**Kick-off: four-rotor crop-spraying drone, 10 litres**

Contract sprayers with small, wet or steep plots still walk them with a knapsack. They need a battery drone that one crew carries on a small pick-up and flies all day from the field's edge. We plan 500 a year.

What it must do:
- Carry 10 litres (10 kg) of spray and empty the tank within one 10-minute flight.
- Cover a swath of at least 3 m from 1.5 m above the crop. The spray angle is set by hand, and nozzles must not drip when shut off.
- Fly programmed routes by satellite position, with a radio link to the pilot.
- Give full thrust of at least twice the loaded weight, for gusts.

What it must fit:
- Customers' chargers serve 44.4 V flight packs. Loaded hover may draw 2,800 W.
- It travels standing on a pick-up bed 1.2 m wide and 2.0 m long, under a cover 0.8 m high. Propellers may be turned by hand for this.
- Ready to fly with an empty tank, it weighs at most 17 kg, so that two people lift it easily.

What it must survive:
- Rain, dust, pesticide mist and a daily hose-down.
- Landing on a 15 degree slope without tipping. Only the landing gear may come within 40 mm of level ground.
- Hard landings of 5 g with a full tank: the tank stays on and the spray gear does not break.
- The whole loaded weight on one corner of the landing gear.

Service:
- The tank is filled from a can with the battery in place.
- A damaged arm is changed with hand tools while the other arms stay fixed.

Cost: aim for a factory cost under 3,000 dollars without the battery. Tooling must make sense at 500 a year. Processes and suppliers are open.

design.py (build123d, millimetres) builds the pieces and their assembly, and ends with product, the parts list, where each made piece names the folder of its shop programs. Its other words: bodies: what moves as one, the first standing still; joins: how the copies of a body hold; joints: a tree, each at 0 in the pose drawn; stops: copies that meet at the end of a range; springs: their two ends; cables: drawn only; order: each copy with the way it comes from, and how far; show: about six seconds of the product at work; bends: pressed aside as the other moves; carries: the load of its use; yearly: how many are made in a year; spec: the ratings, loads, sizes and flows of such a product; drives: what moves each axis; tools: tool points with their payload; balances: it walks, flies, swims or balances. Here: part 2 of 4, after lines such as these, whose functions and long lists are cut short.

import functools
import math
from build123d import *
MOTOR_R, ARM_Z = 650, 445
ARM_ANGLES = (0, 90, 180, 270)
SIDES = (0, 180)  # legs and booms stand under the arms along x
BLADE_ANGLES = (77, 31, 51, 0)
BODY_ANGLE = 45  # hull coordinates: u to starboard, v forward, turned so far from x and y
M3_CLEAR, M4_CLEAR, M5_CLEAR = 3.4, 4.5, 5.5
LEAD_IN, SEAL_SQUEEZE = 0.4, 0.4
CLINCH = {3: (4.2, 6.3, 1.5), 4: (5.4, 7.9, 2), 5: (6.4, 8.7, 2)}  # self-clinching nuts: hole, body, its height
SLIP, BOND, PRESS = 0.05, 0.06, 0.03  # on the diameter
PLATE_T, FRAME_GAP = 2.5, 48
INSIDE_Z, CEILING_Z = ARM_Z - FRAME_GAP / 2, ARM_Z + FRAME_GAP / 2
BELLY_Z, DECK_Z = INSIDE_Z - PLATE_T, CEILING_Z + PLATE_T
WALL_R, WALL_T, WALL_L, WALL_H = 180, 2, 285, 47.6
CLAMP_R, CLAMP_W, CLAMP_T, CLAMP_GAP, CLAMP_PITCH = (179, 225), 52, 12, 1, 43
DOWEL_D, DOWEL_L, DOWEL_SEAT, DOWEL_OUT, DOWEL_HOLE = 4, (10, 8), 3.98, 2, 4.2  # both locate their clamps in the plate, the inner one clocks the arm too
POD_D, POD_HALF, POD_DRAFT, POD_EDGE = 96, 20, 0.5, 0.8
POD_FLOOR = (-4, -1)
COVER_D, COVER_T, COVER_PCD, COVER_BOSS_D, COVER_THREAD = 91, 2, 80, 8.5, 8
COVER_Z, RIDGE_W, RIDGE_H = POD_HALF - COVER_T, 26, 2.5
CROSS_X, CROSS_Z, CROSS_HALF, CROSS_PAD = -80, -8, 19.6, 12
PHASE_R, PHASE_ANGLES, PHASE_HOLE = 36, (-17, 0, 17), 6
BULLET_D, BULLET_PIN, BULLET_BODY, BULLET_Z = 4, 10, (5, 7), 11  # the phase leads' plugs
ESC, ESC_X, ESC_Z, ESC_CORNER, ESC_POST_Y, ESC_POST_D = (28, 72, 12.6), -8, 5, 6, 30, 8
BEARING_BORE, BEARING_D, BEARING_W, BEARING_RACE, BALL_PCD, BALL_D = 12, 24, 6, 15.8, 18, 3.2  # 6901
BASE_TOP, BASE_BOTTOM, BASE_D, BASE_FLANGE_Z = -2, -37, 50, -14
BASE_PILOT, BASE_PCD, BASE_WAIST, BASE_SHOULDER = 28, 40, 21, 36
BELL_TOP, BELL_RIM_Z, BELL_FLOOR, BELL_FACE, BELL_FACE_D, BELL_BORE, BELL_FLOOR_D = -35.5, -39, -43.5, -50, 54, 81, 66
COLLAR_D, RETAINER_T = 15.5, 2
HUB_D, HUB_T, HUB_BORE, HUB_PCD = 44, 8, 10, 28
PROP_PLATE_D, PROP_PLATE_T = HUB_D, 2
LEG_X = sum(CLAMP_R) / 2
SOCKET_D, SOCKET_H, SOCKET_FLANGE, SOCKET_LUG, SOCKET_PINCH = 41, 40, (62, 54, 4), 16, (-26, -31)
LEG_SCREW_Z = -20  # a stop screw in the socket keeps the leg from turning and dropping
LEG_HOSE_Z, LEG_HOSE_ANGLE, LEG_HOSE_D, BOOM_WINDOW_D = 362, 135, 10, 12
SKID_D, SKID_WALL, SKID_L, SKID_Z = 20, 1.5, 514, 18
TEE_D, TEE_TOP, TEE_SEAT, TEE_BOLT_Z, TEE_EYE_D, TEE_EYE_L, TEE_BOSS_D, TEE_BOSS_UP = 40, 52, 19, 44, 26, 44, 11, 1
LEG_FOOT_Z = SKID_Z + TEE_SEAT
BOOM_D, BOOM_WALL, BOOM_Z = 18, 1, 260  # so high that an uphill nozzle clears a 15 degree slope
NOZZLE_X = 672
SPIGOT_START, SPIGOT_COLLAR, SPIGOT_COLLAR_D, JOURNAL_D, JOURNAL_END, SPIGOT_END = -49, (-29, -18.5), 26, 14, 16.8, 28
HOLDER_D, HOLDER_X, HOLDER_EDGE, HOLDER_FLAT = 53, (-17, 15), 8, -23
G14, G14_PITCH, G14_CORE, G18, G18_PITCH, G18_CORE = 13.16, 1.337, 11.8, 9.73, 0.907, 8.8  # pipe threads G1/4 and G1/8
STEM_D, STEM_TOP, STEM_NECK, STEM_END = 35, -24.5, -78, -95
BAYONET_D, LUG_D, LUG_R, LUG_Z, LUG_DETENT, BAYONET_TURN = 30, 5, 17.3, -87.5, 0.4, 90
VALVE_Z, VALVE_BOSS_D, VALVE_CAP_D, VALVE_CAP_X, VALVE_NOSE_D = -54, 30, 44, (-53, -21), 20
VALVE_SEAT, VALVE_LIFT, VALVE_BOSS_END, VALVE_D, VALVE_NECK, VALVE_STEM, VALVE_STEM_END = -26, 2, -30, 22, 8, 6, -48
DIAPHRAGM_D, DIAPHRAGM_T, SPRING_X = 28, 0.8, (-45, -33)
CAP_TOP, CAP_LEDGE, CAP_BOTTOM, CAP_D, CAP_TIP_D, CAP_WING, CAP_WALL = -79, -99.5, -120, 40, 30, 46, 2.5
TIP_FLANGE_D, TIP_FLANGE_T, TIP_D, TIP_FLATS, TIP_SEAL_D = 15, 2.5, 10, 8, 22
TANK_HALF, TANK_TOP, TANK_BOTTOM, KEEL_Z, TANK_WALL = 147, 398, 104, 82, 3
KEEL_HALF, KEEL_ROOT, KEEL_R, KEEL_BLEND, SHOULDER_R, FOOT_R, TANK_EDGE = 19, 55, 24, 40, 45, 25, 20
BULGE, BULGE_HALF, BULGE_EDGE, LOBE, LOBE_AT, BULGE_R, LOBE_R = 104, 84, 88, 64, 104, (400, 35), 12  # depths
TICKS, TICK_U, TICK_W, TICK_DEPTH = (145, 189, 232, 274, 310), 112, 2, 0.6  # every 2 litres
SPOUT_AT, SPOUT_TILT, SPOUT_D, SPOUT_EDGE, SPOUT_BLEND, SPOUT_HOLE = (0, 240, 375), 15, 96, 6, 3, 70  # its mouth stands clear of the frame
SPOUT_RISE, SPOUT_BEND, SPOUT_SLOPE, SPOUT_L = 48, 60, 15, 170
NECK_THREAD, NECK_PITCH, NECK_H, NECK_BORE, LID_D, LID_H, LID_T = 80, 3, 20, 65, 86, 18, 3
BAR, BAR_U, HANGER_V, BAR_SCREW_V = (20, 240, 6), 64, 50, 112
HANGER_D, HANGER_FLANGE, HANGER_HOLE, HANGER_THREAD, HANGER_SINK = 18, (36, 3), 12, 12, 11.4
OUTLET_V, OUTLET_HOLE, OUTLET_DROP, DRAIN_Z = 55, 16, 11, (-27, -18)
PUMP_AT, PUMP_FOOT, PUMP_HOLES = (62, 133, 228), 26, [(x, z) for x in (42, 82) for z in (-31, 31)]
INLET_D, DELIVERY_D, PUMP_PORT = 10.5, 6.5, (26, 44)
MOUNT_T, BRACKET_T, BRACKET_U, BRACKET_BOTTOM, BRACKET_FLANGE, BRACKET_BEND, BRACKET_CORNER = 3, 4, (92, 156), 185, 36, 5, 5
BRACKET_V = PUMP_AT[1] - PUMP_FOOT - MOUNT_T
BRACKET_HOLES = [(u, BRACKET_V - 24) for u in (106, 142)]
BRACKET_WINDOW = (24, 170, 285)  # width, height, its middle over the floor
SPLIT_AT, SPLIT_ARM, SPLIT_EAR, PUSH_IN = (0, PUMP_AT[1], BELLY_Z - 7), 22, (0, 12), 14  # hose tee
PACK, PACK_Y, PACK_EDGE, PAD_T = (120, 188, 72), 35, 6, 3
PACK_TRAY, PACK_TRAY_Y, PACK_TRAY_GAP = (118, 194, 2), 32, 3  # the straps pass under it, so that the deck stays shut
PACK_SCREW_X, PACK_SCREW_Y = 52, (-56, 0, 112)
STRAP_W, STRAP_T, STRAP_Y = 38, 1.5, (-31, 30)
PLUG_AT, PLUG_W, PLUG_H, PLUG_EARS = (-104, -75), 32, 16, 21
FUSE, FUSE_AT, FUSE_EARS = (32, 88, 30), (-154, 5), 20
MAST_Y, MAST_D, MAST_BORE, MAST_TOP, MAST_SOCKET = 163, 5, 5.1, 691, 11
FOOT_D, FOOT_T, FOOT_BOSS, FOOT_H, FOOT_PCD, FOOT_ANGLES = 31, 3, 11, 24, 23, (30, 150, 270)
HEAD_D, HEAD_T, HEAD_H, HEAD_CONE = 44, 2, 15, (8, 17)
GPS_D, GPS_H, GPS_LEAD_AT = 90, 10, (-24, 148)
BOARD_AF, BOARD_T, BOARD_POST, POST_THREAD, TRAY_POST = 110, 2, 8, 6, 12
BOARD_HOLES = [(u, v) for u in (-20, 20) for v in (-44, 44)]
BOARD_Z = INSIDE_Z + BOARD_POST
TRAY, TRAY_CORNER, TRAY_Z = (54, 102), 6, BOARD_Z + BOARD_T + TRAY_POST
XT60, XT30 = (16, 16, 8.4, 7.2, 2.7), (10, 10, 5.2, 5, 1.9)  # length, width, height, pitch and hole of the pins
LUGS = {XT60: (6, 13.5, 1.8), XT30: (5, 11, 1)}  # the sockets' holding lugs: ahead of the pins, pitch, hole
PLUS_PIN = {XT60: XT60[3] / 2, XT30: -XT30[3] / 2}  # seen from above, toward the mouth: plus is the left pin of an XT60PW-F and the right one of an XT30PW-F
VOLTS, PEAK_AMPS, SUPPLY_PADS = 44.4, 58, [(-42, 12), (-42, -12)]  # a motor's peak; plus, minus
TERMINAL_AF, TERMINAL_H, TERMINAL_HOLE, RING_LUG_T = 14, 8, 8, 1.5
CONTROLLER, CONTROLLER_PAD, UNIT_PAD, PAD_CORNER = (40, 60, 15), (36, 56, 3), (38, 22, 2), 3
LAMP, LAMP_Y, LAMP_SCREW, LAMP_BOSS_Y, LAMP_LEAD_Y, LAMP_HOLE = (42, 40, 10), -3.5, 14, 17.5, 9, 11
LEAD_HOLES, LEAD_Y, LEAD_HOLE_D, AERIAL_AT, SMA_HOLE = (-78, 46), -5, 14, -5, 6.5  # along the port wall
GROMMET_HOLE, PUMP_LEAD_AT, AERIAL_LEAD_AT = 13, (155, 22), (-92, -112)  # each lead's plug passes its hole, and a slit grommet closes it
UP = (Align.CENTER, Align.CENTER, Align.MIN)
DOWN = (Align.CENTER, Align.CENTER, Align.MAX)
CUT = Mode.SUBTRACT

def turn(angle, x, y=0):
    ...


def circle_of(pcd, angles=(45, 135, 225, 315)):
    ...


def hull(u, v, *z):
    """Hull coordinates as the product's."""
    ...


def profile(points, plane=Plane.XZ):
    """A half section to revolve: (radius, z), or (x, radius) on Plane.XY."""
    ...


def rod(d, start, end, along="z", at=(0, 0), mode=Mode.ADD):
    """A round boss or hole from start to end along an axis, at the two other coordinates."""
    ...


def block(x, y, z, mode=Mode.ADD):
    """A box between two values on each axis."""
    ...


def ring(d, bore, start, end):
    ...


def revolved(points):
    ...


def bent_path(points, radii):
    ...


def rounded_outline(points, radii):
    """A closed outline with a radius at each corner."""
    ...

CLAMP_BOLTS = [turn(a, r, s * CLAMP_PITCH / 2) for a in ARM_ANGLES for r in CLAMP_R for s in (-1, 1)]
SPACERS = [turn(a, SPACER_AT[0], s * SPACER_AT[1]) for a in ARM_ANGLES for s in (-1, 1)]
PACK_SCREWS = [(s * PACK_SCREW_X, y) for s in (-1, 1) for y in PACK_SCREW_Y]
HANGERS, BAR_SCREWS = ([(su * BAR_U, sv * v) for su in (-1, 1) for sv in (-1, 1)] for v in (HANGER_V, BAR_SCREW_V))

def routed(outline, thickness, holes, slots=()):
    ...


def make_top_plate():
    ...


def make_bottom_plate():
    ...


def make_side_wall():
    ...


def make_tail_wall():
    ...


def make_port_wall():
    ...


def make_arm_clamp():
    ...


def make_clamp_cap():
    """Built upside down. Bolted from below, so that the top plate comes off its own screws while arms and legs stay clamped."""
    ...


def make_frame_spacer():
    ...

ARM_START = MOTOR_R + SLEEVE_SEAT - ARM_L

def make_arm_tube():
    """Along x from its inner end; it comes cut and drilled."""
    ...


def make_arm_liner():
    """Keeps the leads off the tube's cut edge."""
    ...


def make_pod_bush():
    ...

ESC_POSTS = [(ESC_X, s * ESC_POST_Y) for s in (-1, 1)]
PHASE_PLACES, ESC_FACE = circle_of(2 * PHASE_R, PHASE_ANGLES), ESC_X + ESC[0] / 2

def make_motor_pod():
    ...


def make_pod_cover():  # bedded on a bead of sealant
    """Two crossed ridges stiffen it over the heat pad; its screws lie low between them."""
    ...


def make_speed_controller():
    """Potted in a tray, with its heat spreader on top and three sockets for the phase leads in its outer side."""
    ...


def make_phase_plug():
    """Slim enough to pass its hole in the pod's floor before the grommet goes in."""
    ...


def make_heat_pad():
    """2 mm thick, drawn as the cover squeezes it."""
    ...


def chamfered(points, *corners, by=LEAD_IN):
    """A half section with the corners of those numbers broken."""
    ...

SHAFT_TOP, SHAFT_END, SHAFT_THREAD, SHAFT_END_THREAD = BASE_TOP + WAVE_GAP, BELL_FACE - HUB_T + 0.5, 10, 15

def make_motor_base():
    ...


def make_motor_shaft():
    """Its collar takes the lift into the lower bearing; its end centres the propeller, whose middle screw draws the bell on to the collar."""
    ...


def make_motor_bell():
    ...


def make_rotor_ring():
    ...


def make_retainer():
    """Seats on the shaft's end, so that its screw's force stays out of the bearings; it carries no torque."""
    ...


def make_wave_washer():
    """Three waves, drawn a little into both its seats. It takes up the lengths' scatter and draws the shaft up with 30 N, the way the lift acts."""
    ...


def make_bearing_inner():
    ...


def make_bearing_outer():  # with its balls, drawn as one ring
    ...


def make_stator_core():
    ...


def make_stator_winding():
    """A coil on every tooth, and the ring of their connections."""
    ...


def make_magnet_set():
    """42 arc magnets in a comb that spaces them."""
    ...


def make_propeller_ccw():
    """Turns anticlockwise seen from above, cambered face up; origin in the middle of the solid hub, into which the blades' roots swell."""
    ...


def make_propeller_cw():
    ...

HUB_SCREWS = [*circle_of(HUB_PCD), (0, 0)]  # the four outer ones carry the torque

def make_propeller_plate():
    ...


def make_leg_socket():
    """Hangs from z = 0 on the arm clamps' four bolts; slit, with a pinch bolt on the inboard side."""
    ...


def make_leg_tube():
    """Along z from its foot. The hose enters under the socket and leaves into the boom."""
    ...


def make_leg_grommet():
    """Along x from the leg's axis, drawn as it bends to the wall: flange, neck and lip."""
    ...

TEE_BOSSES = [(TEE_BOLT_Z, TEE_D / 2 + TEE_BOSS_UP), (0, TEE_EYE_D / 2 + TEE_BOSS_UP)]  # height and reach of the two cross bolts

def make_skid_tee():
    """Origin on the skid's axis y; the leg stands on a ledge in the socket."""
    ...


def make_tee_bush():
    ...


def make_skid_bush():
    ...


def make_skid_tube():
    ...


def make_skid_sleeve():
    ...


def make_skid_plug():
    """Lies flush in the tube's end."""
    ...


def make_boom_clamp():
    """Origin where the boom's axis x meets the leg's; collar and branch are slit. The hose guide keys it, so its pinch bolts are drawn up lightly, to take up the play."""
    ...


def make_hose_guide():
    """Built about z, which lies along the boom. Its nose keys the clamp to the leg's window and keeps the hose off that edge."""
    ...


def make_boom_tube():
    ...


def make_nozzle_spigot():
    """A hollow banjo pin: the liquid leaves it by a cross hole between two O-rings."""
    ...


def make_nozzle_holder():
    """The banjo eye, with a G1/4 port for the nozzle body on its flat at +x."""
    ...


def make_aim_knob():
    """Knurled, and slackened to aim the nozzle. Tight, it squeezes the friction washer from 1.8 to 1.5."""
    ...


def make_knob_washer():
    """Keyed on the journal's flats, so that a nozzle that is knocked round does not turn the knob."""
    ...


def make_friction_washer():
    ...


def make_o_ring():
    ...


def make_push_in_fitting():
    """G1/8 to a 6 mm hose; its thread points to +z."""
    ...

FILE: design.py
def make_nozzle_body():
    """The liquid goes down, across into the ring round the valve's seat, back through the seat and down to the tip.
    It is set in its port with thread sealant, so that the cap's two lugs lie across the flight path."""
    with BuildPart() as part:
        rod(G14, STEM_TOP, STEM_TOP + 10)
        revolve(profile([(0, STEM_TOP), (STEM_D / 2 - 3, STEM_TOP), (STEM_D / 2, STEM_TOP - 3), (STEM_D / 2, STEM_NECK), (BAYONET_D / 2, STEM_NECK), (BAYONET_D / 2, STEM_END), (0, STEM_END)]), Axis.Z)
        with Locations(Rot(0, 0, BODY_ANGLE)):
            rod(LUG_D, -LUG_R, LUG_R, "x", (0, LUG_Z))
        rod(VALVE_BOSS_D, VALVE_BOSS_END, 0, "x", (0, VALVE_Z))
        rod(VALVE_D, VALVE_BOSS_END, VALVE_SEAT + 3, "x", (0, VALVE_Z), CUT)
        rod(9, VALVE_SEAT, 0, "x", (0, VALVE_Z))
        rod(6, VALVE_Z + 6, 0, mode=CUT)
        rod(4, VALVE_SEAT + 2, 0, "x", (0, VALVE_Z + 8.5), CUT)
        rod(5, VALVE_SEAT, 0, "x", (0, VALVE_Z), CUT)
        rod(8, STEM_END, VALVE_Z + 2.5, mode=CUT)
        rod(12, STEM_END, STEM_END + 24, mode=CUT)
    return part.part


DIAPHRAGM_BACK = VALVE_BOSS_END - DIAPHRAGM_T
VALVE_PLANE, VALVE_AXIS = Plane.XY.offset(VALVE_Z), Axis((0, 0, VALVE_Z), (1, 0, 0))


def make_valve_piston():
    """Its head shuts the seat, its neck carries the diaphragm, and its stem runs in the cap."""
    with BuildPart() as part:
        rod(12, VALVE_BOSS_END, VALVE_SEAT, "x", (0, VALVE_Z))
        rod(VALVE_NECK, DIAPHRAGM_BACK, VALVE_BOSS_END, "x", (0, VALVE_Z))
        rod(14, SPRING_X[1], DIAPHRAGM_BACK, "x", (0, VALVE_Z))
        rod(VALVE_STEM, VALVE_STEM_END, SPRING_X[1], "x", (0, VALVE_Z))
    return part.part


def make_valve_diaphragm():
    """Shuts the liquid off from the spring's room; a fold gives it its stroke. 1 mm thick, drawn as the cap squeezes its rim."""
    face = [(VALVE_BOSS_END, VALVE_NECK / 2), (VALVE_BOSS_END, 8.2), (VALVE_BOSS_END - 1.5, 9.2), (VALVE_BOSS_END, 10.2), (VALVE_BOSS_END, DIAPHRAGM_D / 2)]
    with BuildPart() as part:
        revolve(profile(face + [(x - DIAPHRAGM_T, r) for x, r in face[::-1]], VALVE_PLANE), VALVE_AXIS)
    return part.part


def make_valve_cap():
    """A ribbed nut that clamps the diaphragm's rim, with a cone over the spring."""
    nose, mouth = VALVE_CAP_X
    with BuildPart() as part:
        revolve(profile([(mouth, 0), (mouth, VALVE_CAP_D / 2 - 1), (mouth - 14, VALVE_CAP_D / 2 - 1), (nose + 3, VALVE_NOSE_D / 2 + 2), (nose, VALVE_NOSE_D / 2 - 2), (nose, 0)], VALVE_PLANE), VALVE_AXIS)
        for y, z in circle_of(VALVE_CAP_D - 3, range(15, 360, 30)):
            rod(3, mouth - 13, mouth, "x", (y, VALVE_Z + z))
        for d, end in ((VALVE_BOSS_D, DIAPHRAGM_BACK), (VALVE_D, SPRING_X[1] - VALVE_LIFT - 0.5), (SPRING_D + 2, SPRING_X[0]), (VALVE_STEM + 0.3, VALVE_STEM_END - VALVE_LIFT)):
            rod(d, end, mouth, "x", (0, VALVE_Z), CUT)
        rod(1.5, VALVE_Z - VALVE_CAP_D, VALVE_Z, at=(sum(SPRING_X) / 2, 0), mode=CUT)  # vents the spring's room, which is dry
    return part.part


SPRING_D, SPRING_WIRE, SPRING_COILS, SPRING_FREE = 10, 1, 4, 15  # 9 N on the piston: it lifts at 0.5 bar
SPRING_L = SPRING_X[1] - SPRING_X[0]


def make_valve_spring():
    return ring(SPRING_D, SPRING_D - 2 * SPRING_WIRE, 0, SPRING_L)


def make_body_seal():
    return ring(22, G14 + 0.2, STEM_TOP, HOLDER_FLAT)


def make_tip_seal():
    """Drawn at its free thickness; the cap presses it 0.4 on to the body."""
    return ring(TIP_SEAL_D, 8, CAP_LEDGE + TIP_FLANGE_T, STEM_END + SEAL_SQUEEZE)


def make_tip_strainer():
    with BuildPart() as part:
        revolve(profile([(4, STEM_END), (6, STEM_END), (6, STEM_END + 3), (4.8, STEM_END + 3), (4.8, STEM_END + 21), (0, STEM_END + 21), (0, STEM_END + 20), (4, STEM_END + 20)]), Axis.Z)
        with Locations((0, 0, STEM_END + 12)), PolarLocations(4.5, 4):
            Box(4, 3.5, 13, mode=CUT)
    return part.part


def flatted(d, flats, start, end):
    """A round shank with two flats that face along y."""
    with BuildPart() as part:
        rod(d, start, end)
        block((-d, d), (-flats / 2, flats / 2), (start, end), Mode.INTERSECT)
    return part.part


def make_fan_tip():
    """Its fan spreads along x."""
    with BuildPart() as part:
        rod(TIP_FLANGE_D, CAP_LEDGE, CAP_LEDGE + TIP_FLANGE_T)
        add(flatted(TIP_D, TIP_FLATS, CAP_BOTTOM, CAP_LEDGE))
        rod(6, CAP_BOTTOM + 3, STEM_END, mode=CUT)
        rod(1.5, CAP_BOTTOM, STEM_END, mode=CUT)
        block((-TIP_D, TIP_D), (-0.8, 0.8), (CAP_BOTTOM, CAP_BOTTOM + 2), CUT)
    return part.part


def make_nozzle_cap():
    """A quarter-turn cap. Its slot keys the tip's flats, a pocket centres the seal, and the seal holds the lugs behind their detents."""
    waist, ledge, groove_r = CAP_LEDGE - CAP_WALL, LUG_Z + LUG_D / 2, LUG_R + 0.3
    fin = [(CAP_WING / 2, CAP_TOP - 3), (CAP_WING / 2 - 1, CAP_TOP - 18), (CAP_TIP_D / 2 + 2, CAP_BOTTOM)]
    with BuildPart() as part:
        revolve(profile([(0, CAP_TOP), (CAP_D / 2, CAP_TOP), (CAP_D / 2 - 0.6, CAP_LEDGE), (CAP_TIP_D / 2 + 1.5, waist - 6), (CAP_TIP_D / 2, CAP_BOTTOM), (0, CAP_BOTTOM)]), Axis.Z)
        extrude(profile(fin + [(-x, z) for x, z in fin[::-1]]), amount=1.5, both=True)
        revolve(profile([(0, waist), (CAP_TIP_D / 2 - 2, waist), (CAP_TIP_D / 2 - 1.6, CAP_BOTTOM), (0, CAP_BOTTOM)]), Axis.Z, mode=CUT)
        for d, floor in ((BAYONET_D + 0.3, STEM_END - 0.5), (TIP_SEAL_D + 0.2, CAP_LEDGE + TIP_FLANGE_T), (TIP_FLANGE_D + 0.3, CAP_LEDGE)):
            rod(d, floor, CAP_TOP, mode=CUT)
        add(flatted(TIP_D + 0.3, TIP_FLATS + 0.2, waist, CAP_LEDGE), mode=CUT)
        for side in (0, 180):  # each lug's groove: its seat, the detent, the way round and the way out
            for start, end, top in ((-11, 6, ledge), (6, 12, ledge - LUG_DETENT), (12, BAYONET_TURN - 11, ledge), (BAYONET_TURN - 11, BAYONET_TURN + 11, CAP_TOP)):
                section = profile([(TIP_SEAL_D / 2, ledge - LUG_D - 0.6), (groove_r, ledge - LUG_D - 0.6), (groove_r, top), (TIP_SEAL_D / 2, top)])
                revolve(section.rotate(Axis.Z, side + start), Axis.Z, end - start, mode=CUT)
    return part.part


# ======== Tank and pump, in hull coordinates
SPOUT = Pos(SPOUT_AT) * Rot(-SPOUT_TILT, 0, 0)


def inset(points, radii, by):
    """An anticlockwise outline and its corner radii, moved inward."""
    moved, new_radii = [], []
    for k, r in enumerate(radii):
        a, b, c = (Vector(points[j % len(points)]) for j in (k - 1, k, k + 1))
        left_in, left_out = (Vector(0, 0, 1).cross(way.normalized()) for way in (b - a, c - b))
        moved.append(b + (left_in + left_out) * (by / (1 + left_in.dot(left_out))))
        new_radii.append(r - by * math.copysign(1, (b - a).cross(c - b).Z))
    return moved, new_radii


@functools.cache
def tank_body(wall=0):
    """The outside of the tank, or with a wall the room in it: front view and plan, rounded where they meet, and the filler spout."""
    side = [(KEEL_HALF, KEEL_Z), (KEEL_ROOT, TANK_BOTTOM), (TANK_HALF, TANK_BOTTOM), (TANK_HALF, TANK_TOP)]
    side_r = [KEEL_R, KEEL_BLEND, FOOT_R, SHOULDER_R]
    front = rounded_outline(*inset(side + [(-u, z) for u, z in side[::-1]], side_r + side_r[::-1], wall))
    quarter = [(TANK_HALF + 30, LOBE), (LOBE_AT, LOBE), (BULGE_HALF, BULGE_EDGE)]
    quarter_r = [10, LOBE_R, BULGE_R[1]]
    half, half_r = quarter + [(0, BULGE)] + [(-u, v) for u, v in quarter[::-1]], quarter_r + [BULGE_R[0] * 0.8] + quarter_r[::-1]
    plan = rounded_outline(*inset(half + [(-u, -v) for u, v in half], half_r * 2, wall))
    mouth, knee = (SPOUT * Pos(0, 0, -down) for down in (wall, SPOUT_RISE))
    root = knee.position - Vector(0, *turn(SPOUT_SLOPE, SPOUT_L))
    with BuildPart() as spout:
        with BuildSketch(Plane(mouth)):
            Circle(SPOUT_D / 2 - wall)
        sweep(path=bent_path([mouth.position, knee.position, root], SPOUT_BEND))
        fillet(spout.edges().filter_by(GeomType.CIRCLE).sort_by(Axis.Z)[-1], SPOUT_EDGE - wall)
    with BuildPart() as part:
        extrude(Plane.XZ * front, amount=2 * BULGE, both=True)
        extrude(plan, amount=BELLY_Z, dir=(0, 0, 1), mode=Mode.INTERSECT)
        fillet(part.edges().filter_by(lambda e: not tangent_at(part.part, e)), TANK_EDGE - wall)
        add(spout.part)
        fillet(part.edges().filter_by(lambda e: not tangent_at(part.part, e)), SPOUT_BLEND + wall)
    return part.part


def tangent_at(solid, edge):
    point = edge @ 0.5
    faces = [f for f in solid.faces() if any(edge.is_same(e) for e in f.edges())]
    return faces[0].normal_at(point).dot(faces[-1].normal_at(point)) > 0.999


def tank_outside():
    with BuildPart() as part:
        add(tank_body())
        for z in TICKS:
            block((TICK_U, TANK_HALF), (-LOBE - 5, -LOBE + TICK_DEPTH), (z - TICK_W / 2, z + TICK_W / 2), CUT)
    return part.part


def make_tank():
    with BuildPart() as part:
        add(tank_outside())
        add(tank_body(TANK_WALL), mode=CUT)
        with Locations(SPOUT):
            Cylinder(SPOUT_HOLE / 2, 4 * TANK_WALL, mode=CUT)
        for place in HANGERS:
            rod(HANGER_HOLE, TANK_TOP - 2 * TANK_WALL, BELLY_Z, at=place, mode=CUT)
        rod(OUTLET_HOLE, 0, KEEL_Z + 2 * TANK_WALL, at=(0, OUTLET_V), mode=CUT)
    return part.part


def make_filler_neck():
    """Spin-welded on the spout."""
    return revolved([(NECK_BORE / 2, -4), (SPOUT_HOLE / 2 - 0.1, -4), (SPOUT_HOLE / 2 - 0.1, 0), (LID_D / 2 - 2, 0), (LID_D / 2 - 2, 3), (NECK_THREAD / 2 - 2.5, 3),
                     (NECK_THREAD / 2 - 2.5, NECK_H - 12), (NECK_THREAD / 2, NECK_H - 12), (NECK_THREAD / 2, NECK_H - 4), (NECK_THREAD / 2 - 2.5, NECK_H - 4), (NECK_THREAD / 2 - 2.5, NECK_H), (NECK_BORE / 2, NECK_H)])


LID_SEAL_T, LID_RIBS, LID_VENT, LID_RELIEF, LID_SEAT_D = 1.6, 16, 5, 6, NECK_THREAD - 3.4
LID_SEAL_D, LID_GROOVE_D, LID_GROOVE_W = NECK_THREAD + 1.2, NECK_THREAD + 1.6, 2.2
LID_FLOOR = NECK_H + LID_SEAL_T
LID_TOP = LID_FLOOR + LID_T


def lid_outside():
    with BuildPart() as part:
        with Locations((0, 0, LID_TOP)):
            Cone(LID_D / 2, LID_D / 2 - 0.4, LID_H, align=DOWN)
            with PolarLocations(LID_D / 2 - 0.2, LID_RIBS):
                Cone(1.6, 1.1, LID_H, align=DOWN)
    return part.part


def make_filler_cap():
    """Ribbed for the hand, with a hole for the vent valve and a groove behind the thread that keeps the seal."""
    with BuildPart() as part:
        add(lid_outside())
        rod(NECK_THREAD, LID_TOP - LID_H, LID_FLOOR, mode=CUT)
        rod(NECK_THREAD + 0.4, LID_FLOOR - LID_RELIEF, LID_FLOOR, mode=CUT)
        rod(LID_GROOVE_D, LID_FLOOR - LID_GROOVE_W, LID_FLOOR, mode=CUT)
        rod(LID_VENT, LID_FLOOR, LID_TOP, mode=CUT)
    return part.part


def make_vent_valve():
    """A duckbill: it lets air in as the tank empties, and nothing out when the craft tilts."""
    r = LID_VENT / 2
    return revolved([(1, LID_TOP + 1.2), (r + 2, LID_TOP + 1.2), (r + 2, LID_TOP), (r, LID_TOP), (r, LID_FLOOR), (r + 0.7, LID_FLOOR), (0.8, LID_FLOOR - 7), (0, LID_FLOOR - 7), (1, LID_FLOOR - 3)])


def make_filler_seal():
    """Drawn at its free thickness; the cap presses it 0.4 on to the neck."""
    return ring(LID_SEAL_D, NECK_BORE, NECK_H - SEAL_SQUEEZE, LID_FLOOR)


BAR_Z = BELLY_Z - BAR[2]
HANGER_L = BAR_Z - TANK_TOP


def make_tank_boss():
    """Spin-welded on the roof. Its steel insert is blind, so that the tank stays shut."""
    (flange_d, flange_t), pilot = HANGER_FLANGE, HANGER_HOLE / 2 - 0.1
    with BuildPart() as part:
        revolve(profile([(0, -TANK_WALL), (pilot, -TANK_WALL), (pilot, 0), (flange_d / 2, 0), (flange_d / 2, flange_t), (HANGER_D / 2 + 2, flange_t), (HANGER_D / 2, flange_t + 2),
                         (HANGER_D / 2, HANGER_L), (0, HANGER_L)]), Axis.Z)
        rod(5, HANGER_L - HANGER_THREAD, HANGER_L, mode=CUT)
    return part.part


def make_tank_bar():
    """Stays on the tank. Its ends reach past the tank's walls and are screwed to the bottom plate from below."""
    with BuildPart() as part:
        Box(*BAR, align=UP)
        with Locations(*[(0, s * HANGER_V, BAR[2]) for s in (-1, 1)]):
            CounterSinkHole(M5_CLEAR / 2, HANGER_SINK / 2, counter_sink_angle=90)
        for s in (-1, 1):
            rod(M5_CLEAR, 0, BAR[2], at=(0, s * BAR_SCREW_V), mode=CUT)
    return part.part


def grommet(hole, bore, panel):
    """Its groove lies from z = 0 to the panel's thickness."""
    r = hole / 2
    return revolved([(bore / 2, -1.5), (r + 0.5, -1.5), (r + 1, 0), (r, 0), (r, panel), (r + 2, panel), (r + 1.5, panel + 1.5), (bore / 2, panel + 1.5)])


def make_outlet_elbow():
    """Snapped into the grommet at z = 0, with a strainer cage in the tank, a hose barb toward +y and a drain below."""
    lip = TANK_WALL + 1.5
    with BuildPart() as part:
        rod(11.4, -OUTLET_DROP, 26)
        revolve(profile([(0, lip), (6.3, lip), (5.7, lip + 2), (0, lip + 2)]), Axis.Z)
        rod(15, DRAIN_Z[1], -1.5)
        rod(G14, *DRAIN_Z)
        rod(INLET_D, 0, 30, "y", (0, -OUTLET_DROP))
        rod(7.5, DRAIN_Z[0], 24, mode=CUT)
        rod(7, 0, 30, "y", (0, -OUTLET_DROP), CUT)
        with Locations((0, 0, 15)), PolarLocations(5, 4):
            Box(5, 3.5, 16, mode=CUT)
    return part.part


DRAIN_CAP_TOP = DRAIN_Z[1] - 1


def make_drain_cap():
    with BuildPart() as part:
        with BuildSketch(Plane.XY.offset(DRAIN_CAP_TOP)):
            RegularPolygon(8.5, 6, major_radius=False)
        extrude(amount=DRAIN_Z[0] - 3 - DRAIN_CAP_TOP)
        rod(G14, DRAIN_Z[0], DRAIN_CAP_TOP, mode=CUT)
    return part.part


def make_pump():
    """Origin on its axis x between the ports: head with its bypass valve, eccentric housing, motor and foot."""
    with BuildPart() as part:
        block((-23, 22), (-25, 25), (-PUMP_PORT[0], PUMP_PORT[0]))
        fillet(part.edges().filter_by(Axis.X), 9)
        rod(18, 25, 37, "y")
        rod(47, 22, 42, "x")
        rod(44, 42, 100, "x")
        block((32, 92), (-PUMP_FOOT, -PUMP_FOOT + 3), (-38, 38))
        block((36, 88), (-PUMP_FOOT, -15), (-12, 12))
        rod(INLET_D, -PUMP_PORT[1], 0)
        rod(DELIVERY_D, 0, PUMP_PORT[1])
        rod(7, -PUMP_PORT[1], 0, mode=CUT)
        rod(4.5, 0, PUMP_PORT[1], mode=CUT)
        rod(34, -6, 6, "x", mode=CUT)
        for d, start, end in ((24, 22, 38), (6.1, 38, 100), (37, 46, 90)):
            rod(d, start, end, "x", mode=CUT)
        for place in PUMP_HOLES:
            rod(M4_CLEAR, -PUMP_FOOT, -PUMP_FOOT + 3, "y", place, CUT)
    return part.part


def make_pump_rotor():
    with BuildPart() as part:
        rod(6, 24, 99, "x")
        rod(36, 46.1, 89, "x")
        rod(19, 25, 35, "x", (1.5, 0))
    return part.part


def make_pump_mount():
    return ring(12, 4.2, 0, MOUNT_T)


def make_pump_bracket():
    """An angle that hangs from the bottom plate."""
    (left, right), (window_w, window_h, window_z) = BRACKET_U, BRACKET_WINDOW
    with BuildPart() as part:
        block(BRACKET_U, (BRACKET_V - BRACKET_T, BRACKET_V), (BRACKET_BOTTOM, BELLY_Z))
        block(BRACKET_U, (BRACKET_V - BRACKET_FLANGE, BRACKET_V), (BELLY_Z - BRACKET_T, BELLY_Z))
        for v, z, r in ((BRACKET_V, BELLY_Z, BRACKET_BEND + BRACKET_T), (BRACKET_V - BRACKET_T, BELLY_Z - BRACKET_T, BRACKET_BEND)):
            fillet(part.edges().filter_by(Axis.X).sort_by_distance(((left + right) / 2, v, z))[0], r)
        fillet(part.edges().filter_by(Axis.Y).group_by(Axis.Z)[0] + part.edges().filter_by(Axis.Z).group_by(Axis.Y)[0], BRACKET_CORNER)
        with BuildSketch(Plane.XZ):
            with Locations(((left + right) / 2, window_z)):
                SlotOverall(window_h, window_w, rotation=90)
        extrude(amount=-2 * BRACKET_V, mode=CUT)
        for x, z in PUMP_HOLES:
            rod(M4_CLEAR, 0, 2 * BRACKET_V, "y", (PUMP_AT[0] + x, PUMP_AT[2] + z), CUT)
        for place in BRACKET_HOLES:
            rod(M4_CLEAR, BELLY_Z - BRACKET_T, BELLY_Z, at=place, mode=CUT)
    return part.part


def make_hose_tee():
    """Push-in: 8 mm from +x, 6 mm to -x and to -y; an ear for one screw."""
    with BuildPart() as part:
        rod(13.6, -SPLIT_ARM, SPLIT_ARM, "x")
        rod(12, -SPLIT_ARM, 0, "y")
        block((-5, 5), (0, SPLIT_EAR[1] + 5), (3, 7))
        rod(4.5, -SPLIT_ARM, SPLIT_ARM, "x", mode=CUT)
        rod(4, -SPLIT_ARM, 0, "y", mode=CUT)
        rod(8, SPLIT_ARM - PUSH_IN, SPLIT_ARM, "x", mode=CUT)
        rod(6, -SPLIT_ARM, PUSH_IN - SPLIT_ARM, "x", mode=CUT)
        rod(6, -SPLIT_ARM, PUSH_IN - SPLIT_ARM, "y", mode=CUT)
        rod(M3_CLEAR, 0, 7, at=SPLIT_EAR, mode=CUT)
    return part.part


def hose(d, bore, points, radii):
    with BuildPart() as part:
        with BuildSketch(Plane(points[0], z_dir=Vector(points[1]) - Vector(points[0]))):
            Circle(d / 2)
            Circle(bore / 2, mode=CUT)
        sweep(path=bent_path(points, radii))
    return part.part


SUCTION, DELIVERY, BOOM_HOSE, BARB_L = (13, 10), (8, 6), (6, 4), 16
OUTLET_Z, (PUMP_U, PUMP_V, PUMP_Z), SPLIT_Z = KEEL_Z - OUTLET_DROP, PUMP_AT, SPLIT_AT[2]


def make_suction_hose():
    return hose(*SUCTION, [(0, OUTLET_V + 30 - BARB_L, OUTLET_Z), (0, PUMP_V, OUTLET_Z), (PUMP_U, PUMP_V, 140), (PUMP_U, PUMP_V, PUMP_Z - PUMP_PORT[1] + BARB_L)], 40)


def make_delivery_hose():
    return hose(*DELIVERY, [(PUMP_U, PUMP_V, PUMP_Z + PUMP_PORT[1] - BARB_L), (PUMP_U, PUMP_V, SPLIT_Z), (SPLIT_ARM - PUSH_IN, PUMP_V, SPLIT_Z)], 30)


def through_leg(side):
    """A boom hose's way in at the leg's grommet, down the leg and out along the boom. It is drawn through with the leg's foot open, pushed into
    the nozzle's fitting outside the boom, drawn back, and plugged into the tee last."""
    run = [(*turn(LEG_HOSE_ANGLE, 48), LEG_HOSE_Z), (*turn(LEG_HOSE_ANGLE, -4), LEG_HOSE_Z), (-4, 0, BOOM_Z), (NOZZLE_X + SPIGOT_START - 2 - LEG_X, 0, BOOM_Z)]
    return [(*turn(side, LEG_X + x, y), z) for x, y, z in run]


def make_right_hose():
    start = [(0, PUMP_V + PUSH_IN - SPLIT_ARM, SPLIT_Z), (0, -60, SPLIT_Z), (48, -94, 406), (76, -100, 391), (104, -98, 400)]
    return hose(*BOOM_HOSE, [hull(*p) for p in start] + through_leg(0), 18)


def make_left_hose():
    start = [(PUSH_IN - SPLIT_ARM, PUMP_V, SPLIT_Z), (-55, PUMP_V, SPLIT_Z), (-105, 95, LEG_HOSE_Z)]
    return hose(*BOOM_HOSE, [hull(*p) for p in start] + through_leg(180), 18)


def hose_clip(d):
    """An ear clip, pinched a little into the hose."""
    with BuildPart() as part:
        rod(d + 0.9, -3, 3)
        block((0, d / 2 + 3), (-2, 2), (-3, 3))
        rod(d - 0.3, -3, 3, mode=CUT)
    return part.part


# ======== Battery and mast
PACK_TRAY_Z = DECK_Z + PACK_TRAY_GAP
PACK_Z = PACK_TRAY_Z + PACK_TRAY[2] + PAD_T
PACK_SWELL, PACK_MOUTH, BALANCE_SOCKET = 8, (44, 25), (34, 6)


def make_battery_pack():
    """Pouch cells in shrink film, which swells over the tabs at the leads' end and closes there to an oval."""
    width, length, height = PACK
    end = Plane.XZ.offset(length / 2 + PACK_SWELL)
    with BuildPart() as part:
        Box(width, length, height, align=UP)
        fillet(part.edges(), PACK_EDGE)
        with BuildSketch(Plane.XZ.offset(length / 2)):
            with Locations((0, height / 2)):
                RectangleRounded(width - 14, height - 14, 22)
        extrude(amount=PACK_SWELL, taper=10)
        with BuildSketch(end):
            with Locations((0, height / 2)):
                Ellipse(*PACK_MOUTH)
        extrude(amount=-1, mode=CUT)
        with BuildSketch(end):  # the balance socket
            with Locations((0, height / 2)):
                Rectangle(*BALANCE_SOCKET)
        extrude(amount=-7, mode=CUT)
    return part.part


def make_battery_tray():
    return routed(RectangleRounded(*PACK_TRAY[:2], TRAY_CORNER), PACK_TRAY[2], {M3_CLEAR: [(x, y - PACK_TRAY_Y) for x, y in PACK_SCREWS]})


BATTERY_PAD = (2 * PACK_SCREW_X - 10, PACK[1] - 10, PAD_T)


def pad(size):
    with BuildPart() as part:
        with BuildSketch():
            RectangleRounded(size[0], size[1], PAD_CORNER)
        extrude(amount=size[2])
    return part.part


def make_battery_pad():
    return pad(BATTERY_PAD)


def make_controller_pad():
    return pad(CONTROLLER_PAD)


def make_unit_pad():
    return pad(UNIT_PAD)


def make_battery_strap():
    """Round the pack and under its tray; its hook-and-loop end lies on top."""
    top, half = PACK_Z + PACK[2], PACK[0] / 2
    inside = [(half, PACK_TRAY_Z), (half, top), (-half, top), (-half, PACK_TRAY_Z)], [1, PACK_EDGE, PACK_EDGE, 1]
    with BuildPart() as part:
        extrude(Plane.XZ * rounded_outline(*inset(*inside, -STRAP_T)), amount=STRAP_W / 2, both=True)
        extrude(Plane.XZ * rounded_outline(*inside), amount=STRAP_W / 2, both=True, mode=CUT)
        block((-45, 30), (-STRAP_W / 2, STRAP_W / 2), (top + STRAP_T, top + 2 * STRAP_T))
    return part.part


def make_battery_socket():
    """Its mouth is at x = 0; two corners are cut as a key."""
    with BuildPart() as part:
        block((-22, 0), (-PLUG_W / 2, PLUG_W / 2), (0, PLUG_H))
        chamfer(part.edges().filter_by(Axis.X).group_by(Axis.Z)[-1], 2)
        with BuildSketch():
            with Locations((-11, 0)):
                SlotCenterToCenter(2 * PLUG_EARS, 8, rotation=90)
        extrude(amount=3)
        extrude(plug_nose(PLUG_W - 4, 3, PLUG_H - 3), amount=-12, mode=CUT)
        for s in (-1, 1):
            rod(M3_CLEAR, 0, 3, at=(-11, s * PLUG_EARS), mode=CUT)
    return part.part


def plug_nose(width, low, high):
    key = (high - low) / 3
    return profile([(-width / 2, low), (width / 2 - key, low), (width / 2, low + key), (width / 2, high - key), (width / 2 - key, high), (-width / 2, high)], Plane.YZ)


def make_battery_plug():
    with BuildPart() as part:
        block((0, 14), (-PLUG_W / 2, PLUG_W / 2), (0.5, PLUG_H))
        chamfer(part.edges().filter_by(Axis.X), 2)
        extrude(plug_nose(PLUG_W - 4 + 2 * PRESS, 3 - PRESS, PLUG_H - 3 + PRESS), amount=-12)
    return part.part


def make_fuse_holder():
    """Its leads enter at both ends, along y, as high as the battery socket's."""
    width, length, height = FUSE
    with BuildPart() as part:
        block((-width / 2, width / 2), (-length / 2, length / 2), (0, height))
        chamfer(part.edges().group_by(Axis.Z)[-1], 2)
        with BuildSketch():
            SlotCenterToCenter(2 * FUSE_EARS, 8)
        extrude(amount=3)
        for s in (-1, 1):
            rod(M3_CLEAR, 0, 3, at=(s * FUSE_EARS, 0), mode=CUT)
    return part.part


def board_socket(size):
    """A right-angle socket whose mouth lies at x = 0, on two pins and two lugs."""
    (length, width, height, pitch, pin), (ahead, lug_pitch, lug) = size, LUGS[size]
    with BuildPart() as part:
        block((-length, 0), (-width / 2, width / 2), (0, height))
        for s in (-1, 1):
            rod(lug + 0.6, 0, 1, at=(2.5 - length + ahead, s * lug_pitch / 2))
            rod(lug - 0.1, -BOARD_T - 0.5, 0, at=(2.5 - length + ahead, s * lug_pitch / 2))
        extrude(plug_nose(width - 2, 1, height - 1), amount=-length / 2, mode=CUT)
        for s in (-1, 1):
            rod(pin - 0.1, -BOARD_T - 1, 0, at=(2.5 - length, s * pitch / 2))
    return part.part


def lead_plug(size):
    length, width, height, *_ = size
    with BuildPart() as part:
        block((0, length * 0.8), (-width / 2, width / 2), (0, height))
        extrude(plug_nose(width - 2 + 2 * PRESS, 1 - PRESS, height - 1 + PRESS), amount=-length / 2)
    return part.part


ARM_SOCKETS, SMALL_SOCKETS = [a - BODY_ANGLE for a in ARM_ANGLES], (0, 270)  # the board's edges by their angle: arms; pump and power module
BOARD_OUTLINE = [turn(22.5 + 45 * k, BOARD_AF / 2 / math.cos(math.radians(22.5))) for k in range(8)]


def socket_pins(angle, size):
    """Plus and minus."""
    return [turn(angle, BOARD_AF / 2 + 2.5 - size[0], s * PLUS_PIN[size]) for s in (1, -1)]


def socket_lugs(angle, size):
    return [turn(angle, BOARD_AF / 2 + 2.5 - size[0] + LUGS[size][0], s * LUGS[size][1] / 2) for s in (1, -1)]


def make_supply_terminal():
    """A tapped bush, soldered through the board."""
    with BuildPart() as part:
        with BuildSketch():
            RegularPolygon(TERMINAL_AF / 2, 6, major_radius=False)
        extrude(amount=TERMINAL_H)
        rod(TERMINAL_HOLE - 0.1, -BOARD_T - 0.5, 0)
        rod(5, 0, TERMINAL_H, mode=CUT)
    return part.part


RING_LUG_END, RING_LUG_D = -26, 10


def make_ring_lug():
    """Its barrel points to -x."""
    with BuildPart() as part:
        with BuildSketch():
            with Locations((-4, 0)):
                SlotCenterToCenter(8, RING_LUG_D + 2)
            Circle(5.3 / 2, mode=CUT)
        extrude(amount=RING_LUG_T)
        rod(RING_LUG_D, RING_LUG_END, -11, "x", (0, RING_LUG_T))
    return part.part


def make_power_board():
    holes = {3.2: BOARD_HOLES, TERMINAL_HOLE: SUPPLY_PADS}
    for size, angles in ((XT60, ARM_SOCKETS), (XT30, SMALL_SOCKETS)):
        holes[size[4]] = [p for a in angles for p in socket_pins(a, size)]
        holes[LUGS[size][2]] = [p for a in angles for p in socket_lugs(a, size)]
    return routed(Face(Wire.make_polygon(BOARD_OUTLINE)), BOARD_T, holes)


def make_board_post():
    """Its stud stays in the bottom plate, so that the board comes out from above."""
    with BuildPart() as part:
        with BuildSketch():
            RegularPolygon(2.75, 6, major_radius=False)
        extrude(amount=BOARD_POST)
        rod(3, -BOARD_POST, 0)
        rod(3, BOARD_POST - POST_THREAD, BOARD_POST, mode=CUT)
    return part.part


def cased_unit(size, sockets=(), top=()):
    """A control unit in its case. sockets: (angle of the side, place along it); top: places of those in its lid."""
    with BuildPart() as part:
        with BuildSketch():
            RectangleRounded(size[0], size[1], 4)
        extrude(amount=size[2])
        chamfer(part.edges().group_by(Axis.Z)[-1], 0.8)
        for angle, along in sockets:
            with Locations(Rot(0, 0, angle) * Pos(size[angle % 180 // 90] / 2, along, size[2] / 2)):
                Box(4, 8, 5, mode=CUT)
        for place in top:
            with Locations((*place, size[2])):
                Box(8, 5, 4, mode=CUT)
    return part.part


def make_lamp_unit():
    """Status lamp and USB port; its back lies on z = 0, and its lead leaves it there."""
    with BuildPart() as part:
        with BuildSketch():
            with Locations((0, LAMP_Y)):
                RectangleRounded(LAMP[0], LAMP[1], 5)
            with Locations((0, LAMP_BOSS_Y)):
                RectangleRounded(11, 11, 3)
        extrude(amount=LAMP[2])
        chamfer(part.edges().group_by(Axis.Z)[-1], 1)
        with Locations((0, LAMP_Y, LAMP[2])):
            Cone(7, 5, 1.5, align=UP)
        for s in (-1, 1):
            rod(3, 0, 7, at=(s * LAMP_SCREW, LAMP_Y), mode=CUT)
    return part.part


def make_telemetry_aerial():
    """An SMA bulkhead through the wall along z, and a whip that stands up along y."""
    with BuildPart() as part:
        rod(6.35, -7, WALL_T)
        rod(10, WALL_T, 48)
        with Locations((0, 0, 48)):
            add(revolved([(0, -8), (9, -8), (11, -4), (11, 34), (9, 52), (3.5, 66), (2.5, 91), (0, 92)]).rotate(Axis.X, -90))
    return part.part


def make_aerial_nut():
    with BuildPart() as part:
        with BuildSketch():
            RegularPolygon(4.6, 6)
            Circle(6.35 / 2, mode=CUT)
        extrude(amount=-2)
    return part.part


def make_receiver_aerial():
    """The sleeve dipole at the end of a coaxial lead."""
    return revolved([(0, 0), (1.5, 0), (2.8, -6), (2.8, -44), (2, -48), (0, -48)])

MAST_L = MAST_TOP - HEAD_H + MAST_SOCKET - (DECK_Z + FOOT_H - MAST_SOCKET)
FOOT_SECTION = chamfered([(0, 0), (FOOT_D / 2, 0), (FOOT_D / 2, FOOT_T), (FOOT_BOSS / 2, FOOT_T), (FOOT_BOSS / 2, FOOT_H), (0, FOOT_H)], 2, 4)
HEAD_SECTION = [(0, 0), (HEAD_D / 2, 0), (HEAD_D / 2, HEAD_T), (HEAD_CONE[1] / 2, HEAD_T), (HEAD_CONE[0] / 2, HEAD_H), (0, HEAD_H)]


def make_mast_foot():
    with BuildPart() as part:
        revolve(profile(FOOT_SECTION), Axis.Z)
        rod(MAST_BORE, FOOT_H - MAST_SOCKET, FOOT_H, mode=CUT)
        for place in circle_of(FOOT_PCD, FOOT_ANGLES):
            rod(M3_CLEAR, 0, FOOT_T, at=place, mode=CUT)
    return part.part


def make_mast_rod():
    with BuildPart() as part:
        rod(MAST_D, 0, MAST_L)
    return part.part


def make_mast_head():
    """Built upside down."""
    with BuildPart() as part:
        revolve(profile(HEAD_SECTION), Axis.Z)
        rod(MAST_BORE, HEAD_H - MAST_SOCKET, HEAD_H, mode=CUT)
    return part.part


def make_gps_antenna():
    r = GPS_D / 2
    return revolved([(0, 0), (r - 17, 0), (r, GPS_H - 3), (r, GPS_H - 2), (r - 10, GPS_H), (0, GPS_H)])


# ======== Standard parts
SCREW_HEADS = {"ISO4762": {3: (5.5, 3, 2.5), 4: (7, 4, 3), 5: (8.5, 5, 4)}, "ISO7380": {3: (5.7, 1.65, 2), 4: (7.6, 2.2, 2.5), 5: (9.5, 2.75, 3)}}
SCREWS = {  # standard, thread, length; those without a lock nut are set with thread lock
    "Clamp bolt": ("ISO4762", 3, 35), "Leg bolt": ("ISO4762", 3, 40), "Clamp screw": ("ISO4762", 3, 10), "Spacer screw": ("ISO4762", 3, 10), "Deck screw": ("ISO4762", 3, 12),
    "Board screw": ("ISO4762", 3, 20), "Lamp screw": ("ISO7380", 3, 8), "Cover screw": ("ISO7380", 3, 8), "Controller screw": ("ISO4762", 3, 12),
    "Spigot screw": ("ISO7380", 3, 4), "Boom pinch bolt": ("ISO4762", 3, 16), "Motor screw": ("ISO4762", 4, 10), "Propeller screw": ("ISO7380", 4, 16),
    "Pod bolt": ("ISO4762", 4, 45), "Tee bolt": ("ISO4762", 4, 50), "Skid bolt": ("ISO7380", 4, 35), "Leg pinch bolt": ("ISO4762", 4, 25),
    "Pump screw": ("ISO4762", 4, 16), "Bracket screw": ("ISO4762", 4, 10), "Retainer screw": ("ISO7380", 5, 10), "Tank screw": ("ISO7380", 5, 12),
    "Leg stop screw": ("ISO7380", 3, 6), "Guide screw": ("ISO7380", 3, 8), "Tray screw": ("ISO7380", 3, 10), "Terminal screw": ("ISO7380", 5, 8)}


@functools.cache
def screw(standard, d, length):
    head, high, key = SCREW_HEADS[standard][d]
    crown = [(head / 2, high * 0.9), (head * 0.45, high)] if standard == "ISO4762" else [(head / 2, high * 0.15), (head * 0.455, high * 0.4), (head * 0.24, high)]
    with BuildPart() as part:
        revolve(profile([(0, -length), (d * 0.38, -length), (d / 2, d * 0.12 - length), (d / 2, 0), (head / 2, 0), *crown, (0, high)]), Axis.Z)
        with BuildSketch(Plane.XY.offset(high)):
            RegularPolygon(key / 2, 6, major_radius=False)
        extrude(amount=-high * 0.55, mode=CUT)
    return part.part


def lock_nut(d):
    flats, hexagon, high = {3: (5.5, 2.4, 4), 4: (7, 3.2, 5)}[d]
    with BuildPart() as part:
        with BuildSketch():
            RegularPolygon(flats / 2, 6, major_radius=False)
        extrude(amount=hexagon)
        with Locations((0, 0, hexagon)):
            Cone(flats * 0.47, flats * 0.4, high - hexagon, align=UP)
        rod(d, 0, high, mode=CUT)
    return part.part


def dowel(length):
    return revolved(chamfered([(0, 0), (DOWEL_D / 2, 0), (DOWEL_D / 2, length), (0, length)], 1, 2))


def clinch_nut(d):
    shank, body, high = CLINCH[d]
    return revolved([(d / 2, -0.9), (shank / 2, -0.9), (shank / 2, 0), (body / 2, 0), (body / 2, high), (d / 2, high)])


def make_boss_screw():
    """Countersunk, M5 x 16; its top face lies at z = 0."""
    with BuildPart() as part:
        revolve(profile([(0, -16), (2, -16), (2.5, -15.5), (2.5, -3.1), (5.6, 0), (0, 0)]), Axis.Z)
        with BuildSketch():
            RegularPolygon(1.5, 6, major_radius=False)
        extrude(amount=-2, mode=CUT)
    return part.part


# ======== Places
FLIP, TO_X, TO_Y, FROM_X, FROM_Y = Rot(180, 0, 0), Rot(0, 90, 0), Rot(-90, 0, 0), Rot(0, -90, 0), Rot(90, 0, 0)  # z turned to -z, +x, +y, -x, -y
HULL = Rot(0, 0, BODY_ANGLE)
ARMS = [Rot(0, 0, a) * Pos(0, 0, ARM_Z) for a in ARM_ANGLES]
PODS = [arm * Pos(MOTOR_R, 0, 0) for arm in ARMS]
ROTORS = [Pos(*turn(a, MOTOR_R), ARM_Z) * Rot(0, 0, b) for a, b in zip(ARM_ANGLES, BLADE_ANGLES)]
LEGS = [Rot(0, 0, a) * Pos(LEG_X, 0, 0) for a in SIDES]
NOZZLES = [Rot(0, 0, a) * Pos(NOZZLE_X, 0, BOOM_Z) for a in SIDES]
STARBOARD, NOSE, PORT, TAIL = (Rot(0, 0, BODY_ANGLE + a) * Pos(WALL_R, 0, ARM_Z) * Plane.YZ.location for a in ARM_ANGLES)
PUMP = HULL * Pos(PUMP_AT)
BOARD_TOP = BOARD_Z + BOARD_T
LEG_BOLTS = [p for p in CLAMP_BOLTS if abs(p[0]) > abs(p[1])]
ARM_BOLTS = [p for p in CLAMP_BOLTS if p not in LEG_BOLTS]
BEARING_Z = (BASE_TOP - BEARING_W, BASE_BOTTOM)
PROP_Z = BELL_FACE - HUB_T / 2
PROP_PLATE_Z = BELL_FACE - HUB_T - PROP_PLATE_T
UNIT_Z, CONTROLLER_Z = INSIDE_Z + UNIT_PAD[2], TRAY_Z + WALL_T + CONTROLLER_PAD[2]
AERIAL_TOPS = [(-126, -108, 330), (-110, -108, 326)]
TERMINAL_TOP = BOARD_TOP + TERMINAL_H

if __name__ == "__main__":
    fastener = {name: screw(*size) for name, size in SCREWS.items()}
    nut3, nut4, clinch = lock_nut(3), lock_nut(4), {d: clinch_nut(d) for d in CLINCH}
    side_wall, arm_clamp, frame_spacer, arm_tube, dowels = make_side_wall(), make_arm_clamp(), make_frame_spacer(), make_arm_tube(), [dowel(length) for length in DOWEL_L]
    clamp_cap, arm_liner, pod_bush, tee_bush, skid_bush = make_clamp_cap(), make_arm_liner(), make_pod_bush(), make_tee_bush(), make_skid_bush()
    motor_pod, pod_cover, speed_controller, heat_pad = make_motor_pod(), make_pod_cover(), make_speed_controller(), make_heat_pad()
    motor_base, stator_core, stator_winding, bearing_outer, bearing_inner = make_motor_base(), make_stator_core(), make_stator_winding(), make_bearing_outer(), make_bearing_inner()
    motor_bell, motor_shaft, rotor_ring, magnet_set = make_motor_bell(), make_motor_shaft(), make_rotor_ring(), make_magnet_set()
    retainer, propeller_cw, propeller_ccw, propeller_plate = make_retainer(), make_propeller_cw(), make_propeller_ccw(), make_propeller_plate()
    leg_socket, leg_tube, skid_tee, skid_tube, skid_sleeve, skid_plug = make_leg_socket(), make_leg_tube(), make_skid_tee(), make_skid_tube(), make_skid_sleeve(), make_skid_plug()
    boom_clamp, boom_tube, nozzle_spigot, push_in_fitting, o_ring = make_boom_clamp(), make_boom_tube(), make_nozzle_spigot(), make_push_in_fitting(), make_o_ring()
    friction_washer, nozzle_holder, aim_knob, body_seal, nozzle_body = make_friction_washer(), make_nozzle_holder(), make_aim_knob(), make_body_seal(), make_nozzle_body()
    valve_piston, valve_diaphragm, valve_spring, valve_cap = make_valve_piston(), make_valve_diaphragm(), make_valve_spring(), make_valve_cap()
    phase_plug, wave_washer, leg_grommet, hose_guide, knob_washer = make_phase_plug(), make_wave_washer(), make_leg_grommet(), make_hose_guide(), make_knob_washer()
    tip_strainer, tip_seal, fan_tip, nozzle_cap = make_tip_strainer(), make_tip_seal(), make_fan_tip(), make_nozzle_cap()
    tank_boss, tank_bar, boss_screw, pump_mount, suction_clip = make_tank_boss(), make_tank_bar(), make_boss_screw(), make_pump_mount(), hose_clip(SUCTION[0])
    tray_spacer, battery_strap, unit_pad, receiver_aerial = ring(7, 3.2, 0, PACK_TRAY_GAP), make_battery_strap(), make_unit_pad(), make_receiver_aerial()
    board_post, tray_post, supply_terminal, ring_lug = make_board_post(), ring(6, 3.2, 0, TRAY_POST), make_supply_terminal(), make_ring_lug()
    arm_socket, arm_plug, small_socket, small_plug = board_socket(XT60), lead_plug(XT60), board_socket(XT30), lead_plug(XT30)
    plate_grommet, lead_grommet, phase_grommet = grommet(GROMMET_HOLE, 6, PLATE_T), grommet(LEAD_HOLE_D, 9, WALL_T), grommet(PHASE_HOLE, 3.6, POD_FLOOR[1] - POD_FLOOR[0])

    assembly = Compound(children=[
        Pos(0, 0, BELLY_Z) * make_bottom_plate(),  # Bottom plate-1
        Pos(0, 0, CEILING_Z) * make_top_plate(),  # Top plate-1
        *[wall * side_wall for wall in (STARBOARD, NOSE)],  # Side wall
        PORT * make_port_wall(),  # Port wall-1
        TAIL * make_tail_wall(),  # Tail wall-1
        *[arm * Pos(r, 0, 0) * arm_clamp for arm in ARMS for r in CLAMP_R],  # Arm clamp
        *[arm * Pos(r, 0, 0) * FLIP * clamp_cap for arm in ARMS for r in CLAMP_R],  # Clamp cap
        *[arm * Pos(CLAMP_R[0], 0, -FRAME_GAP / 2 - DOWEL_OUT) * dowels[0] for arm in ARMS],  # Arm dowel
        *[arm * Pos(CLAMP_R[1], 0, -FRAME_GAP / 2 - DOWEL_OUT) * dowels[1] for arm in ARMS],  # Clamp dowel
        *[Pos(*p, BELLY_Z) * FLIP * fastener["Clamp bolt"] for p in ARM_BOLTS],  # Clamp bolt
        *[Pos(*p, BELLY_Z - SOCKET_FLANGE[2]) * FLIP * fastener["Leg bolt"] for p in LEG_BOLTS],  # Leg bolt
        *[Pos(*p, DECK_Z) * fastener["Clamp screw"] for p in CLAMP_BOLTS],  # Clamp screw
        *[Pos(*p, INSIDE_Z) * frame_spacer for p in SPACERS],  # Frame spacer
        *[Pos(*p, z) * way * fastener["Spacer screw"] for z, way in ((BELLY_Z, FLIP), (DECK_Z, Pos())) for p in SPACERS],  # Spacer screw
        *[arm * Pos(ARM_START, 0, 0) * arm_tube for arm in ARMS],  # Arm tube
        *[arm * Pos(ARM_START, 0, 0) * TO_X * arm_liner for arm in ARMS],  # Arm liner
        *[pod * motor_pod for pod in PODS],  # Motor pod
        *[pod * Pos(*p, POD_FLOOR[0]) * phase_grommet for pod in PODS for p in PHASE_PLACES],  # Phase grommet
        *[pod * Pos(CROSS_X, 0, CROSS_Z) * TO_Y * pod_bush for pod in PODS],  # Pod bush
        *[pod * Pos(CROSS_X, s * CROSS_HALF, CROSS_Z) * (TO_Y if s > 0 else FROM_Y) * fastener["Pod bolt"] for pod, s in zip(PODS, (-1, -1, 1, 1))],  # Pod bolt
        *[pod * Pos(CROSS_X, s * CROSS_HALF, CROSS_Z) * (TO_Y if s > 0 else FROM_Y) * nut4 for pod, s in zip(PODS, (1, 1, -1, -1))],  # Pod nut
        *[pod * speed_controller for pod in PODS],  # Speed controller
        *[pod * Pos(*p, ESC_Z + 4) * fastener["Controller screw"] for pod in PODS for p in ESC_POSTS],  # Controller screw
        *[pod * Pos(ESC_FACE, y, BULLET_Z) * phase_plug for pod in PODS for _, y in PHASE_PLACES],  # Phase plug
        *[pod * heat_pad for pod in PODS],  # Heat pad
        *[pod * Pos(0, 0, COVER_Z) * pod_cover for pod in PODS],  # Pod cover
        *[pod * Pos(*p, POD_HALF) * fastener["Cover screw"] for pod in PODS for p in circle_of(COVER_PCD)],  # Cover screw
        *[pod * motor_base for pod in PODS],  # Motor base
        *[pod * Pos(*p, POD_FLOOR[1]) * fastener["Motor screw"] for pod in PODS for p in circle_of(BASE_PCD)],  # Motor screw
        *[pod * stator_core for pod in PODS],  # Stator core
        *[pod * stator_winding for pod in PODS],  # Stator winding
        *[pod * Pos(0, 0, z) * bearing_outer for pod in PODS for z in BEARING_Z],  # Bearing outer ring
        *[rotor * Pos(0, 0, z) * bearing_inner for rotor in ROTORS for z in BEARING_Z],  # Bearing inner ring
        *[rotor * Pos(0, 0, BASE_TOP) * wave_washer for rotor in ROTORS],  # Wave washer
        *[rotor * motor_shaft for rotor in ROTORS],  # Motor shaft
        *[rotor * retainer for rotor in ROTORS],  # Retainer
        *[rotor * Pos(0, 0, SHAFT_TOP + RETAINER_T) * fastener["Retainer screw"] for rotor in ROTORS],  # Retainer screw
        *[rotor * motor_bell for rotor in ROTORS],  # Motor bell
        *[rotor * rotor_ring for rotor in ROTORS],  # Rotor ring
        *[rotor * magnet_set for rotor in ROTORS],  # Magnet set
        *[rotor * Pos(0, 0, PROP_Z) * propeller_cw for rotor in ROTORS[::2]],  # Propeller CW
        *[rotor * Pos(0, 0, PROP_Z) * propeller_ccw for rotor in ROTORS[1::2]],  # Propeller CCW
        *[rotor * Pos(0, 0, PROP_PLATE_Z) * propeller_plate for rotor in ROTORS],  # Propeller plate
        *[rotor * Pos(*p, PROP_PLATE_Z) * FLIP * fastener["Propeller screw"] for rotor in ROTORS for p in HUB_SCREWS],  # Propeller screw
        *[leg * Pos(0, 0, BELLY_Z) * leg_socket for leg in LEGS],  # Leg socket
        *[leg * Pos(SOCKET_PINCH[0], -SOCKET_LUG / 2, BELLY_Z + SOCKET_PINCH[1]) * FROM_Y * fastener["Leg pinch bolt"] for leg in LEGS],  # Leg pinch bolt
        *[leg * Pos(SOCKET_PINCH[0], SOCKET_LUG / 2, BELLY_Z + SOCKET_PINCH[1]) * TO_Y * nut4 for leg in LEGS],  # Leg pinch nut
        *[leg * Pos(0, 0, LEG_FOOT_Z) * leg_tube for leg in LEGS],  # Leg tube
        *[leg * Pos(0, SOCKET_D / 2, BELLY_Z + LEG_SCREW_Z) * TO_Y * fastener["Leg stop screw"] for leg in LEGS],  # Leg stop screw
        *[leg * Pos(0, 0, LEG_HOSE_Z) * Rot(0, 0, LEG_HOSE_ANGLE) * leg_grommet for leg in LEGS],  # Leg grommet
        *[leg * Pos(0, 0, SKID_Z) * skid_tee for leg in LEGS],  # Skid tee
        *[leg * Pos(0, 0, SKID_Z + TEE_BOLT_Z) * TO_X * tee_bush for leg in LEGS],  # Tee bush
        *[leg * Pos(0, 0, SKID_Z) * TO_X * skid_bush for leg in LEGS],  # Skid bush
        *[leg * Pos(-TEE_BOSSES[0][1], 0, SKID_Z + TEE_BOLT_Z) * FROM_X * fastener["Tee bolt"] for leg in LEGS],  # Tee bolt
        *[leg * Pos(TEE_BOSSES[0][1], 0, SKID_Z + TEE_BOLT_Z) * TO_X * nut4 for leg in LEGS],  # Tee nut
        *[leg * Pos(0, 0, SKID_Z) * skid_tube for leg in LEGS],  # Skid tube
